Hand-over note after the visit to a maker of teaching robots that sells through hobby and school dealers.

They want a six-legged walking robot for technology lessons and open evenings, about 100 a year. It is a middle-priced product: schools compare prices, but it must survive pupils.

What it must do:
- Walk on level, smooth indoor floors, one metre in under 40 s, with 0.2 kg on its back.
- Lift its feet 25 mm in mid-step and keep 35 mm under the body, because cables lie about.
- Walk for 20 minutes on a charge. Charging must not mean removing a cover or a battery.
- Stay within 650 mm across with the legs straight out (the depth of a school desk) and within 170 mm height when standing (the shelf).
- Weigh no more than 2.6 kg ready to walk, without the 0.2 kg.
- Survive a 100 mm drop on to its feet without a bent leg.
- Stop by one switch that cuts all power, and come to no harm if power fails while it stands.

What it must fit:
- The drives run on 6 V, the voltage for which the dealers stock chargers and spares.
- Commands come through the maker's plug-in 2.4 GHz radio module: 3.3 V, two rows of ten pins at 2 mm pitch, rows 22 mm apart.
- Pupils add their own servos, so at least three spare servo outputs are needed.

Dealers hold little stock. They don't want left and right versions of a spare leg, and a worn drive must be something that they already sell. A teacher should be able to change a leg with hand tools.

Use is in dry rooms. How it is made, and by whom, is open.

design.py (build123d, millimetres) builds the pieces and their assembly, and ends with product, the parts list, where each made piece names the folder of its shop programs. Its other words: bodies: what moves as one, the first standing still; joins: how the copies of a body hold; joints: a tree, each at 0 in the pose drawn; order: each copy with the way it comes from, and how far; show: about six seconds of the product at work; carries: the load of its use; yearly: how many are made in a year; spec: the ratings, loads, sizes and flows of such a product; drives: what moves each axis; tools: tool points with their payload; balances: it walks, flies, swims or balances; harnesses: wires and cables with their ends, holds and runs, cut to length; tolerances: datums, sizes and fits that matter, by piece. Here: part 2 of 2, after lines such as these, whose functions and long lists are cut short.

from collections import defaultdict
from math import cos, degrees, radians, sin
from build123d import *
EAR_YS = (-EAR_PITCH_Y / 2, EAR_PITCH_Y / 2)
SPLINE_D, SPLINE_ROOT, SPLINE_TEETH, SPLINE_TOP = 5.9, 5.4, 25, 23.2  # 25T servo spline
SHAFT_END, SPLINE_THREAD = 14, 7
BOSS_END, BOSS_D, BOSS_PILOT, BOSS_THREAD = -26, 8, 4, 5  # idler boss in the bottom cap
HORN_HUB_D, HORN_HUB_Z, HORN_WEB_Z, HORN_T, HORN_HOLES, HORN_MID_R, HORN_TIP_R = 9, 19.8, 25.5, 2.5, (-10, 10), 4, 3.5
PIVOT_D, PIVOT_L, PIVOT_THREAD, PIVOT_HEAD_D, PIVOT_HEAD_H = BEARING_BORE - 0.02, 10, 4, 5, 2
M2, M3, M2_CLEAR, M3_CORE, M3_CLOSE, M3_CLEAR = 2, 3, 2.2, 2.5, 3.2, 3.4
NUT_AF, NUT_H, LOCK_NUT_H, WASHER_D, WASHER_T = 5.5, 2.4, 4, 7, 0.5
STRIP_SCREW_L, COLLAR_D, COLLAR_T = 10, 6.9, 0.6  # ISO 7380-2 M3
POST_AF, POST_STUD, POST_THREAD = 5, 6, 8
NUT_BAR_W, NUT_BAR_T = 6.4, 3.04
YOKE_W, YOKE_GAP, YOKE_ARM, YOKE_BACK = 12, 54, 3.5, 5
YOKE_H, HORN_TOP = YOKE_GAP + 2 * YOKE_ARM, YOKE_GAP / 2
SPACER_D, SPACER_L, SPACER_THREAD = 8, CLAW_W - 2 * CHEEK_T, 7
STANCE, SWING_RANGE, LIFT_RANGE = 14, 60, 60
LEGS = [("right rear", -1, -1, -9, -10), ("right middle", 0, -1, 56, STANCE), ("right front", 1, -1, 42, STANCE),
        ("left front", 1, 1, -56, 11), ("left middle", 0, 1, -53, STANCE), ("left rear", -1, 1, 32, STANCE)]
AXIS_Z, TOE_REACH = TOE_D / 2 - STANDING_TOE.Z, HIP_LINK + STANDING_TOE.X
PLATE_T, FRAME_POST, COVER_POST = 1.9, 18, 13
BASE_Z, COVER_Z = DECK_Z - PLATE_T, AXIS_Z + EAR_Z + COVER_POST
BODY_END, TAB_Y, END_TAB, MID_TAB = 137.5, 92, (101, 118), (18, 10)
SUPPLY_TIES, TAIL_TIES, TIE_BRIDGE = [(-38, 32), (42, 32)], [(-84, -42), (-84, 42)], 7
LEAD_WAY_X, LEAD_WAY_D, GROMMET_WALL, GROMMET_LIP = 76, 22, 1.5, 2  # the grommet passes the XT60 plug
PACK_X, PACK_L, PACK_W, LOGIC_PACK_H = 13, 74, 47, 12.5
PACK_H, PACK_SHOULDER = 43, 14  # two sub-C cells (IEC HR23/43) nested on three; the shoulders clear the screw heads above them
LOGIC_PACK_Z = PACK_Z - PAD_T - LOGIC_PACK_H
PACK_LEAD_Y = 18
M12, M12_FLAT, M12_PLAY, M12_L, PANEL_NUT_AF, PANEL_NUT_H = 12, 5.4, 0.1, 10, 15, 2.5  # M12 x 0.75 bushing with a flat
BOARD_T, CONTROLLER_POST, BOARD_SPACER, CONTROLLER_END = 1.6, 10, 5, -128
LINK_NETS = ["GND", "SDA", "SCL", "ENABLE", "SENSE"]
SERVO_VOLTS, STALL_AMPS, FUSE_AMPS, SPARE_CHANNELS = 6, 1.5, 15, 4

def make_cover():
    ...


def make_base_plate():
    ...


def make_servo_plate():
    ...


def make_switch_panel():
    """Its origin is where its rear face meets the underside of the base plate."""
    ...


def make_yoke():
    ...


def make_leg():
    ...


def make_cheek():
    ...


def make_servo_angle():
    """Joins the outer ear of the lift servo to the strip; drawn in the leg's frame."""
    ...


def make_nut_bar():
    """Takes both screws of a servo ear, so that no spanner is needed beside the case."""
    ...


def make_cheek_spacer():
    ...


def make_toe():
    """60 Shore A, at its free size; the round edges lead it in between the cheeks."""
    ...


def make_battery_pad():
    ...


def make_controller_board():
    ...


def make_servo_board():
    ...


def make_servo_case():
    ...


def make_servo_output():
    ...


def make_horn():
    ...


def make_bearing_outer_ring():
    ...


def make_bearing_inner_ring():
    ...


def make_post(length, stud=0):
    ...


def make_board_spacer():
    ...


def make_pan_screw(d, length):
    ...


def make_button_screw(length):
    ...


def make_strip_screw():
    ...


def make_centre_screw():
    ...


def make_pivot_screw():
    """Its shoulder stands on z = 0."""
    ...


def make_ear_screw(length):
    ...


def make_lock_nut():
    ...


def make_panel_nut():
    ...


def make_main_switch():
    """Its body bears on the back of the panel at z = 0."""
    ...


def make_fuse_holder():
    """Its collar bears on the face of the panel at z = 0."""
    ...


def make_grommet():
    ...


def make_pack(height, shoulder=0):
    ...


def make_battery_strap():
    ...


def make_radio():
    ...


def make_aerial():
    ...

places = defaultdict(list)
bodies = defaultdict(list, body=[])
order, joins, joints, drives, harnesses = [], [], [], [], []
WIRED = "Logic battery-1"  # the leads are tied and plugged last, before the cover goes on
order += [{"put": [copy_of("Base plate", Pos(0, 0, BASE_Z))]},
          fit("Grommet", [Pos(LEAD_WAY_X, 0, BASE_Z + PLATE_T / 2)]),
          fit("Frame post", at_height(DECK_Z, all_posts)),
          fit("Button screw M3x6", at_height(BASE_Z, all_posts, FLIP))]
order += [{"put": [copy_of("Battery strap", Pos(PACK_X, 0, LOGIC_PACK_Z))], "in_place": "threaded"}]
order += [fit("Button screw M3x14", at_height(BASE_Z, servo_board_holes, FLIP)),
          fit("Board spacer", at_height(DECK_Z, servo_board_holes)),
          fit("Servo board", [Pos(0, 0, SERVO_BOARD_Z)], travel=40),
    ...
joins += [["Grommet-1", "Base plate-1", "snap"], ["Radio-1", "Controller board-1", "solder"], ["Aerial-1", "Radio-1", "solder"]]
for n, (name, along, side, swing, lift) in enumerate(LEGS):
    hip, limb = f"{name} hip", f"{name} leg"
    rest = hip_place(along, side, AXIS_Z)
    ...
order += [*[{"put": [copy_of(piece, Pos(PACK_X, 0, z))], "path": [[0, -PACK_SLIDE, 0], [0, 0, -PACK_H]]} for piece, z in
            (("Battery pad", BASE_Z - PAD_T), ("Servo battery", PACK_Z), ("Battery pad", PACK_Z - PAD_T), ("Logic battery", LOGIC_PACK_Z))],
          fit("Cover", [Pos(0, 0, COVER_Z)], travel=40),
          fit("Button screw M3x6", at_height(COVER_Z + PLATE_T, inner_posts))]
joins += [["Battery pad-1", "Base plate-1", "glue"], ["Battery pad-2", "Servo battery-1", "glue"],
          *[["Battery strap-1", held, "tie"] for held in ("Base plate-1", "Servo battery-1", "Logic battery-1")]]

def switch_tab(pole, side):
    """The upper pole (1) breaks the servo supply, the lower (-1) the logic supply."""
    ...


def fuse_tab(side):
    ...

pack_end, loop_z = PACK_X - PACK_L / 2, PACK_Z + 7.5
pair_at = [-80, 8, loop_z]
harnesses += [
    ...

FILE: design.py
    {"name": "Servo supply", "after": WIRED,
     "ends": {"plug": {"by": "XT60", "at": pair_at, "out": [1, 0, 0], "row": [0, 1, 0], "mates": "Servo battery lead.plug"},
              "fuse": fuse_tab(-1), "switch": switch_tab(1, 1), "inlet": {"board": "Servo board-1", "ref": "J21"}},
     "holds": {tie: {"tie": "Base plate-1", "at": [*at, BASE_Z - 4], "along": [1, 0, 0]} for tie, at in zip(("rear", "front"), SUPPLY_TIES)},
     "runs": [["plug", 61, "fuse"], ["plug", 59, "rear"], ["switch", 46, "rear"],
              ["rear", 82, "front", 80, [LEAD_WAY_X - 6, 16, BASE_Z - 11], [LEAD_WAY_X + 2, 2, BASE_Z], "inlet"]],
     "wires": [["GND", "plug.1", "inlet.1", "AWG14 silicone black", FUSE_AMPS], ["PACK", "plug.2", "fuse.1", "AWG14 silicone red", FUSE_AMPS],
               ["VBAT", "switch.1", "inlet.2", "AWG14 silicone red", FUSE_AMPS]]},
    {"name": "Fuse link", "after": WIRED,
     "ends": {"fuse": fuse_tab(1), "switch": switch_tab(1, -1)},
     "runs": [["fuse", 42, "switch"]],
     "wires": [["FUSED", "fuse.1", "switch.1", "AWG14 silicone red", FUSE_AMPS]]},
    {"name": "Logic supply", "after": WIRED,
     "ends": {"pack": {"on": "Logic battery-1", "by": "lead", "at": [pack_end, -PACK_LEAD_Y, LOGIC_PACK_Z + LOGIC_PACK_H / 2],
                       "out": [-1, 0, 0], "row": [0, 1, 0], "pitch": 2},
              "inlet": {"board": "Controller board-1", "ref": "J1"}},
     "holds": {"tail": {"tie": "Base plate-1", "at": [*TAIL_TIES[0], BASE_Z - 2], "along": [1, 0, 0]}},
     "runs": [{"via": ["pack", 90, [-50, -38, BASE_Z - 30], "tail"], "cover": "twisted"},
              {"via": ["tail", 95, [-128, -40, BASE_Z - 8], [-BODY_END - 6, -32, BASE_Z + 2], "inlet"], "cover": "twisted"}],
     "wires": [["VBAT", "pack.1", "inlet.1", "AWG22 silicone red", 0.1], ["GND", "pack.2", "inlet.2", "AWG22 silicone black", 0.1]]},
    {"name": "Switch lead", "after": WIRED,
     "ends": {"feed": switch_tab(-1, -1), "load": switch_tab(-1, 1), "inlet": {"board": "Controller board-1", "ref": "J4"}},
     "holds": {"tail": {"tie": "Base plate-1", "at": [*TAIL_TIES[1], BASE_Z - 2], "along": [1, 0, 0]}},
     "runs": [["feed", 50, "tail"], ["load", 29, "tail"],
              {"via": ["tail", 120, [-122, 38, BASE_Z - 3], [-130, 8, BASE_Z - 4], [-BODY_END - 6, -6, BASE_Z + 2], "inlet"], "cover": "twisted"}],
     "wires": [["VFUSED", "feed.1", "inlet.1", "AWG24 silicone white", 0.1], ["VIN", "load.1", "inlet.2", "AWG24 silicone white", 0.1]]},
    {"name": "Board link", "after": WIRED,
     "ends": {"controller": {"board": "Controller board-1", "ref": "J2"}, "driver": {"board": "Servo board-1", "ref": "J22"}},
     "runs": [["controller", 32, "driver"]],
     "wires": [[net, f"controller.{pin}", f"driver.{pin}", f"AWG28 {colour}", 0.01]
               for pin, (net, colour) in enumerate(zip(LINK_NETS, ("black", "white", "yellow", "grey", "brown")), 1)]}]


def gait(raised, stride, seconds):
    """A move of the tripod gait: tripod 0 or 1 is in the air (None: neither), and tripod 0 stands stride degrees forward.
    The standing legs open a little toward each end of the stride, so that their toes keep a straight track and need not skid."""
    move, standing = {}, round(STANCE - degrees(TOE_REACH * (1 / cos(radians(stride)) - 1) / AXIS_Z), 1)
    for k, (leg_name, _, leg_side, leg_swing, leg_lift) in enumerate(LEGS):
        move[f"{leg_name} swing"] = -leg_side * (-stride if k % 2 else stride) - leg_swing
        move[f"{leg_name} lift"] = (-25 if k % 2 == raised else standing) - leg_lift
    return {"move": move, "seconds": seconds}


if __name__ == "__main__":
    base_plate, servo_plate, cover = make_base_plate(), make_servo_plate(), make_cover()
    yoke, leg, servo_angle, nut_bar = make_yoke(), make_leg(), make_servo_angle(), make_nut_bar()
    cheek, cheek_spacer, toe, battery_pad = make_cheek(), make_cheek_spacer(), make_toe(), make_battery_pad()
    switch_panel, main_switch, fuse_holder, panel_nut = make_switch_panel(), make_main_switch(), make_fuse_holder(), make_panel_nut()
    pivot_screw, centre_screw, strip_screw = make_pivot_screw(), make_centre_screw(), make_strip_screw()
    controller_board, servo_board, radio, aerial = make_controller_board(), make_servo_board(), make_radio(), make_aerial()
    servo_case, servo_output, horn = make_servo_case(), make_servo_output(), make_horn()
    outer_ring, inner_ring = make_bearing_outer_ring(), make_bearing_inner_ring()
    frame_post, cover_post, board_post = make_post(FRAME_POST), make_post(COVER_POST, POST_STUD), make_post(CONTROLLER_POST)
    servo_battery, logic_battery, strap = make_pack(PACK_H, PACK_SHOULDER), make_pack(LOGIC_PACK_H), make_battery_strap()
    board_spacer, lock_nut, horn_screw, grommet = make_board_spacer(), make_lock_nut(), make_pan_screw(M2, 6), make_grommet()
    pan = {length: make_pan_screw(M3, length) for length in (6, 10)}
    button = {length: make_button_screw(length) for length in (6, 8, 12, 14)}
    ear_screw = {length: make_ear_screw(length) for length in (8, 10)}
    assembly = Compound(children=[
        *[place * base_plate for place in places["Base plate"]],  # Base plate
        *[place * servo_plate for place in places["Servo plate"]],  # Servo plate
        *[place * cover for place in places["Cover"]],  # Cover
        *[place * yoke for place in places["Yoke"]],  # Yoke
        *[place * leg for place in places["Leg"]],  # Leg
        *[place * cheek for place in places["Cheek"]],  # Cheek
        *[place * servo_angle for place in places["Servo angle"]],  # Servo angle
        *[place * nut_bar for place in places["Nut bar"]],  # Nut bar
        *[place * cheek_spacer for place in places["Cheek spacer"]],  # Cheek spacer
        *[place * toe for place in places["Toe"]],  # Toe
        *[place * battery_pad for place in places["Battery pad"]],  # Battery pad
        *[place * controller_board for place in places["Controller board"]],  # Controller board
        *[place * servo_board for place in places["Servo board"]],  # Servo board
        *[place * radio for place in places["Radio"]],  # Radio
        *[place * aerial for place in places["Aerial"]],  # Aerial
        *[place * servo_case for place in places["Servo case"]],  # Servo case
        *[place * servo_output for place in places["Servo output"]],  # Servo output
        *[place * horn for place in places["Horn"]],  # Horn
        *[place * outer_ring for place in places["Bearing outer ring"]],  # Bearing outer ring
        *[place * inner_ring for place in places["Bearing inner ring"]],  # Bearing inner ring
        *[place * frame_post for place in places["Frame post"]],  # Frame post
        *[place * cover_post for place in places["Cover post"]],  # Cover post
        *[place * board_post for place in places["Board post"]],  # Board post
        *[place * board_spacer for place in places["Board spacer"]],  # Board spacer
        *[place * servo_battery for place in places["Servo battery"]],  # Servo battery
        *[place * logic_battery for place in places["Logic battery"]],  # Logic battery
        *[place * strap for place in places["Battery strap"]],  # Battery strap
        *[place * grommet for place in places["Grommet"]],  # Grommet
        *[place * switch_panel for place in places["Switch panel"]],  # Switch panel
        *[place * main_switch for place in places["Main switch"]],  # Main switch
        *[place * fuse_holder for place in places["Fuse holder"]],  # Fuse holder
        *[place * panel_nut for place in places["Panel nut"]],  # Panel nut
        *[place * pivot_screw for place in places["Pivot screw"]],  # Pivot screw
        *[place * centre_screw for place in places["Centre screw"]],  # Centre screw
        *[place * strip_screw for place in places["Strip screw"]],  # Strip screw
        *[place * ear_screw[8] for place in places["Ear screw M3x8"]],  # Ear screw M3x8
        *[place * ear_screw[10] for place in places["Ear screw M3x10"]],  # Ear screw M3x10
        *[place * horn_screw for place in places["Horn screw"]],  # Horn screw
        *[place * pan[6] for place in places["Screw M3x6"]],  # Screw M3x6
        *[place * pan[10] for place in places["Screw M3x10"]],  # Screw M3x10
        *[place * button[6] for place in places["Button screw M3x6"]],  # Button screw M3x6
        *[place * button[8] for place in places["Button screw M3x8"]],  # Button screw M3x8
        *[place * button[12] for place in places["Button screw M3x12"]],  # Button screw M3x12
        *[place * button[14] for place in places["Button screw M3x14"]],  # Button screw M3x14
        *[place * lock_nut for place in places["Lock nut"]],  # Lock nut
    ])


def thread(z0, z1, d=M3, x=0, y=0, male=False):
    return {"male": male, "d": d, "pitch": {M2: 0.4, M3: 0.5, M12: 0.75}[d], "from": [x, y, z0], "to": [x, y, z1]}


SERVO = "standard hobby servo with idler boss, metal gears, 25T, 6 V, 1.08 N m, 1.5 A stall"
BEARING = "flanged ball bearing MF63ZZ 3 x 6 x 2.5, radial play MC5"  # the press fit takes up part of the play
SHEET, BAR, STEEL = "aluminium 5052-H32", "aluminium 6061-T6", "structural steel S355"

product = {
    "name": "Hexapod walking robot, twelve servos",
    "yearly": 100,
    "pieces": {
        "Base plate": {"folder": "base_plate", "material": SHEET, "finish": "#2b2e33 anodised"},
        "Servo plate": {"folder": "servo_plate", "material": SHEET, "finish": "#2b2e33 anodised"},
        "Cover": {"folder": "cover", "material": SHEET, "finish": "#56626f anodised"},
        "Yoke": {"folder": "yoke", "material": BAR, "finish": "#17181a anodised"},
        "Leg": {"folder": "leg", "material": SHEET, "finish": "black paint"},
        "Cheek": {"folder": "cheek", "material": SHEET, "finish": "black paint"},
        "Switch panel": {"folder": "switch_panel", "material": SHEET, "finish": "#2b2e33 anodised"},
        "Servo angle": {"folder": "servo_angle", "material": STEEL, "finish": "black paint"},
        "Nut bar": {"folder": "nut_bar", "material": STEEL, "finish": "zinc steel", "threads": [thread(NUT_BAR_T, 0, y=y) for y in EAR_YS]},
        "Cheek spacer": {"folder": "cheek_spacer", "material": BAR, "finish": "#17181a anodised",
                         "threads": [thread(s * SPACER_L / 2, s * (SPACER_L / 2 - SPACER_THREAD)) for s in (1, -1)]},
        "Toe": {"folder": "toe", "material": "rubber NR", "finish": "black rubber"},
        "Battery pad": {"folder": "battery_pad", "material": "rubber EPDM", "finish": "black rubber"},
        "Controller board": {"folder": "controller_board", "material": "FR4", "finish": "#1c7a34 plastic"},
        "Servo board": {"folder": "servo_board", "material": "FR4", "finish": "#1c7a34 plastic"},
        "Radio": {"bought": "XBee 2.4 GHz radio module with socket strips, 3.3 V 50 mA", "material": "FR4",
                  "finish": "#1f5a96 plastic", "grams": 5},
        "Aerial": {"bought": "quarter-wave wire aerial 2.4 GHz", "material": "copper", "finish": "black plastic", "grams": 0.3},
        "Servo case": {"bought": SERVO, "material": "PA6-GF30", "finish": "black plastic", "grams": 53.4,
                       "threads": [thread(BOSS_END + BOSS_PILOT, BOSS_END + BOSS_PILOT + BOSS_THREAD, M2)]},
        "Servo output": {"bought": SERVO, "material": "brass C360", "finish": "brass", "grams": 1.6,
                         "threads": [thread(SPLINE_TOP, SPLINE_TOP - SPLINE_THREAD)]},
        "Horn": {"bought": "double-arm horn 25T, aluminium, M2 holes 20 apart", "material": BAR, "finish": "#17181a anodised",
                 "grams": 1.3, "threads": [thread(HORN_TOP, HORN_TOP - HORN_T, M2, x) for x in HORN_HOLES]},
        "Bearing outer ring": {"bought": BEARING, "material": "bearing steel 100Cr6", "finish": "steel", "grams": 0.2},
        "Bearing inner ring": {"bought": BEARING, "material": "bearing steel 100Cr6", "finish": "steel", "grams": 0.15},
        "Frame post": {"bought": "hexagon standoff M3 x 18, female-female, nickel-plated brass", "material": "brass C360",
                       "finish": "nickel", "grams": 2.5, "threads": [thread(FRAME_POST, 0)]},
        "Cover post": {"bought": "hexagon standoff M3 x 13, male-female, nickel-plated brass", "material": "brass C360",
                       "finish": "nickel", "grams": 2.3,
                       "threads": [thread(COVER_POST, COVER_POST - POST_THREAD), thread(0, -POST_STUD, male=True)]},
        "Board post": {"bought": "hexagon standoff M3 x 10, female-female, nickel-plated brass", "material": "brass C360",
                       "finish": "nickel", "grams": 1.4, "threads": [thread(CONTROLLER_POST, 0)]},
        "Board spacer": {"bought": "nylon spacer 6 x 3.2 x 5", "material": "PA6", "finish": "white plastic", "grams": 0.1},
        "Servo battery": {"bought": "NiMH battery pack, 5 sub-C cells in hump form, 6 V 3000 mAh 30 A, XT60 lead", "material": "PVC",
                          "finish": "#e6dfb8 plastic", "grams": 290},
        # The case of the logic battery is what the robot sits down on.
        "Logic battery": {"bought": "NiMH battery pack, 6 AAA cells in a hard case, 7.2 V 800 mAh, with resettable fuse, JST XH lead",
                          "material": "ABS", "finish": "black plastic", "grams": 85},
        "Battery strap": {"bought": "hook-and-loop strap 25 x 320", "material": "fabric", "finish": "#a5261a fabric", "grams": 5},
        "Main switch": {"bought": "toggle switch DPST, 20 A 12 V DC, M12 bushing, 6.3 tabs", "material": "bakelite", "finish": "black plastic",
                        "grams": 24, "threads": [thread(M12_L, 0, M12, male=True)]},
        "Fuse holder": {"bought": f"panel fuse holder 5 x 20 with {FUSE_AMPS} A fuse, M12 bushing, 6.3 tabs", "material": "bakelite",
                        "finish": "black plastic", "grams": 7, "threads": [thread(0, -M12_L, M12, male=True)]},
        "Panel nut": {"bought": "panel nut M12 x 0.75, nickel-plated brass", "material": "brass C360", "finish": "nickel", "grams": 1.7,
                      "threads": [thread(PANEL_NUT_H, 0, M12)]},
        "Grommet": {"bought": "open rubber grommet for a 22 hole in 2 sheet, 19 bore", "material": "rubber EPDM",
                    "finish": "black rubber", "grams": 1.1},
        # Screws in metal threads that have no lock nut go in with a drop of medium threadlocker.
        **{f"Ear screw M3x{length}": {"bought": f"pan head screw with captive washer M3x{length}, ISO 10644", "material": "cold-heading steel C10C",
                                     "finish": "zinc steel", "threads": [thread(0, WASHER_T - length, male=True)]} for length in (8, 10)},
        "Pivot screw": {"bought": "socket shoulder screw, shoulder 3 x 10, M2", "material": "stainless steel 303", "finish": "steel",
                        "threads": [thread(0, -PIVOT_THREAD, M2, male=True)]},
        "Centre screw": {"bought": "ISO4762 M3x8", "finish": "blackened steel"},
        "Strip screw": {"bought": f"button head screw with collar M3x{STRIP_SCREW_L}, ISO 7380-2", "material": "bolt steel 23MnB4",
                        "finish": "zinc steel", "threads": [thread(0, -STRIP_SCREW_L, male=True)]},
        "Horn screw": {"bought": "ISO7045 M2x6"},
        "Screw M3x6": {"bought": "ISO7045 M3x6"},
        "Screw M3x10": {"bought": "ISO7045 M3x10"},
        "Button screw M3x6": {"bought": "ISO7380 M3x6", "finish": "blackened steel"},
        "Button screw M3x8": {"bought": "ISO7380 M3x8", "finish": "blackened steel"},
        "Button screw M3x12": {"bought": "ISO7380 M3x12", "finish": "blackened steel"},
        "Button screw M3x14": {"bought": "ISO7380 M3x14", "finish": "blackened steel"},
        "Lock nut": {"bought": "ISO10511 M3"},
    },
    "tolerances": {"Yoke": {"features": [{"at": [0, 0, (YOKE_ARM - YOKE_H) / 2], "size": "JS6", "ra": 0.8}]}},  # bearing seat, 6 P6
    "bodies": bodies,
    "joins": joins,
    "joints": joints,
    "drives": drives,
    "balances": True,  # it walks; three toes at least are always down
    "tools": [{"on": "Cover-1", "at": [0, 0, COVER_Z + PLATE_T], "payload_kg": 0.2}],
    "carries": [{"on": ["Cover-1"], "newtons": 2}],
    # 6 V servo rail, 6 A with all servos at their rating and 18 A for moments with all stalled: NiMH pack, XT60 pair, 15 A fuse,
    # main switch, "Servo supply", J21, high-side switch, and before each of J1 to J16 a resettable fuse that holds 0.65 A
    # and trips at 1.3 A: it carries a servo's lasting 0.5 A, and cuts off one that is left stalled at 1.5 A.
    # 7.2 V logic rail, 0.1 A: NiMH pack, "Logic supply", J1 of the controller, 0.5 A fuse, "Switch lead" to the main switch, 3.3 V regulator.
    # Each servo holds its own driver and potentiometer; its lead brings 6 V and one pulse channel of the PCA9685.
    # The main switch is the stop: its contacts break both rails. "Board link" carries I2C, the servo rail's voltage and its enable,
    # by which the controller can cut the drives too.
    "harnesses": harnesses,
    "order": order,
    "show": [gait(0, 0, 1.2), gait(None, 14, 0.5), *[gait(1, 0, 0.5), gait(None, -14, 0.5), gait(0, 0, 0.5), gait(None, 14, 0.5)] * 2],
    "spec": {"grams": 2500, "volts": 6},
}
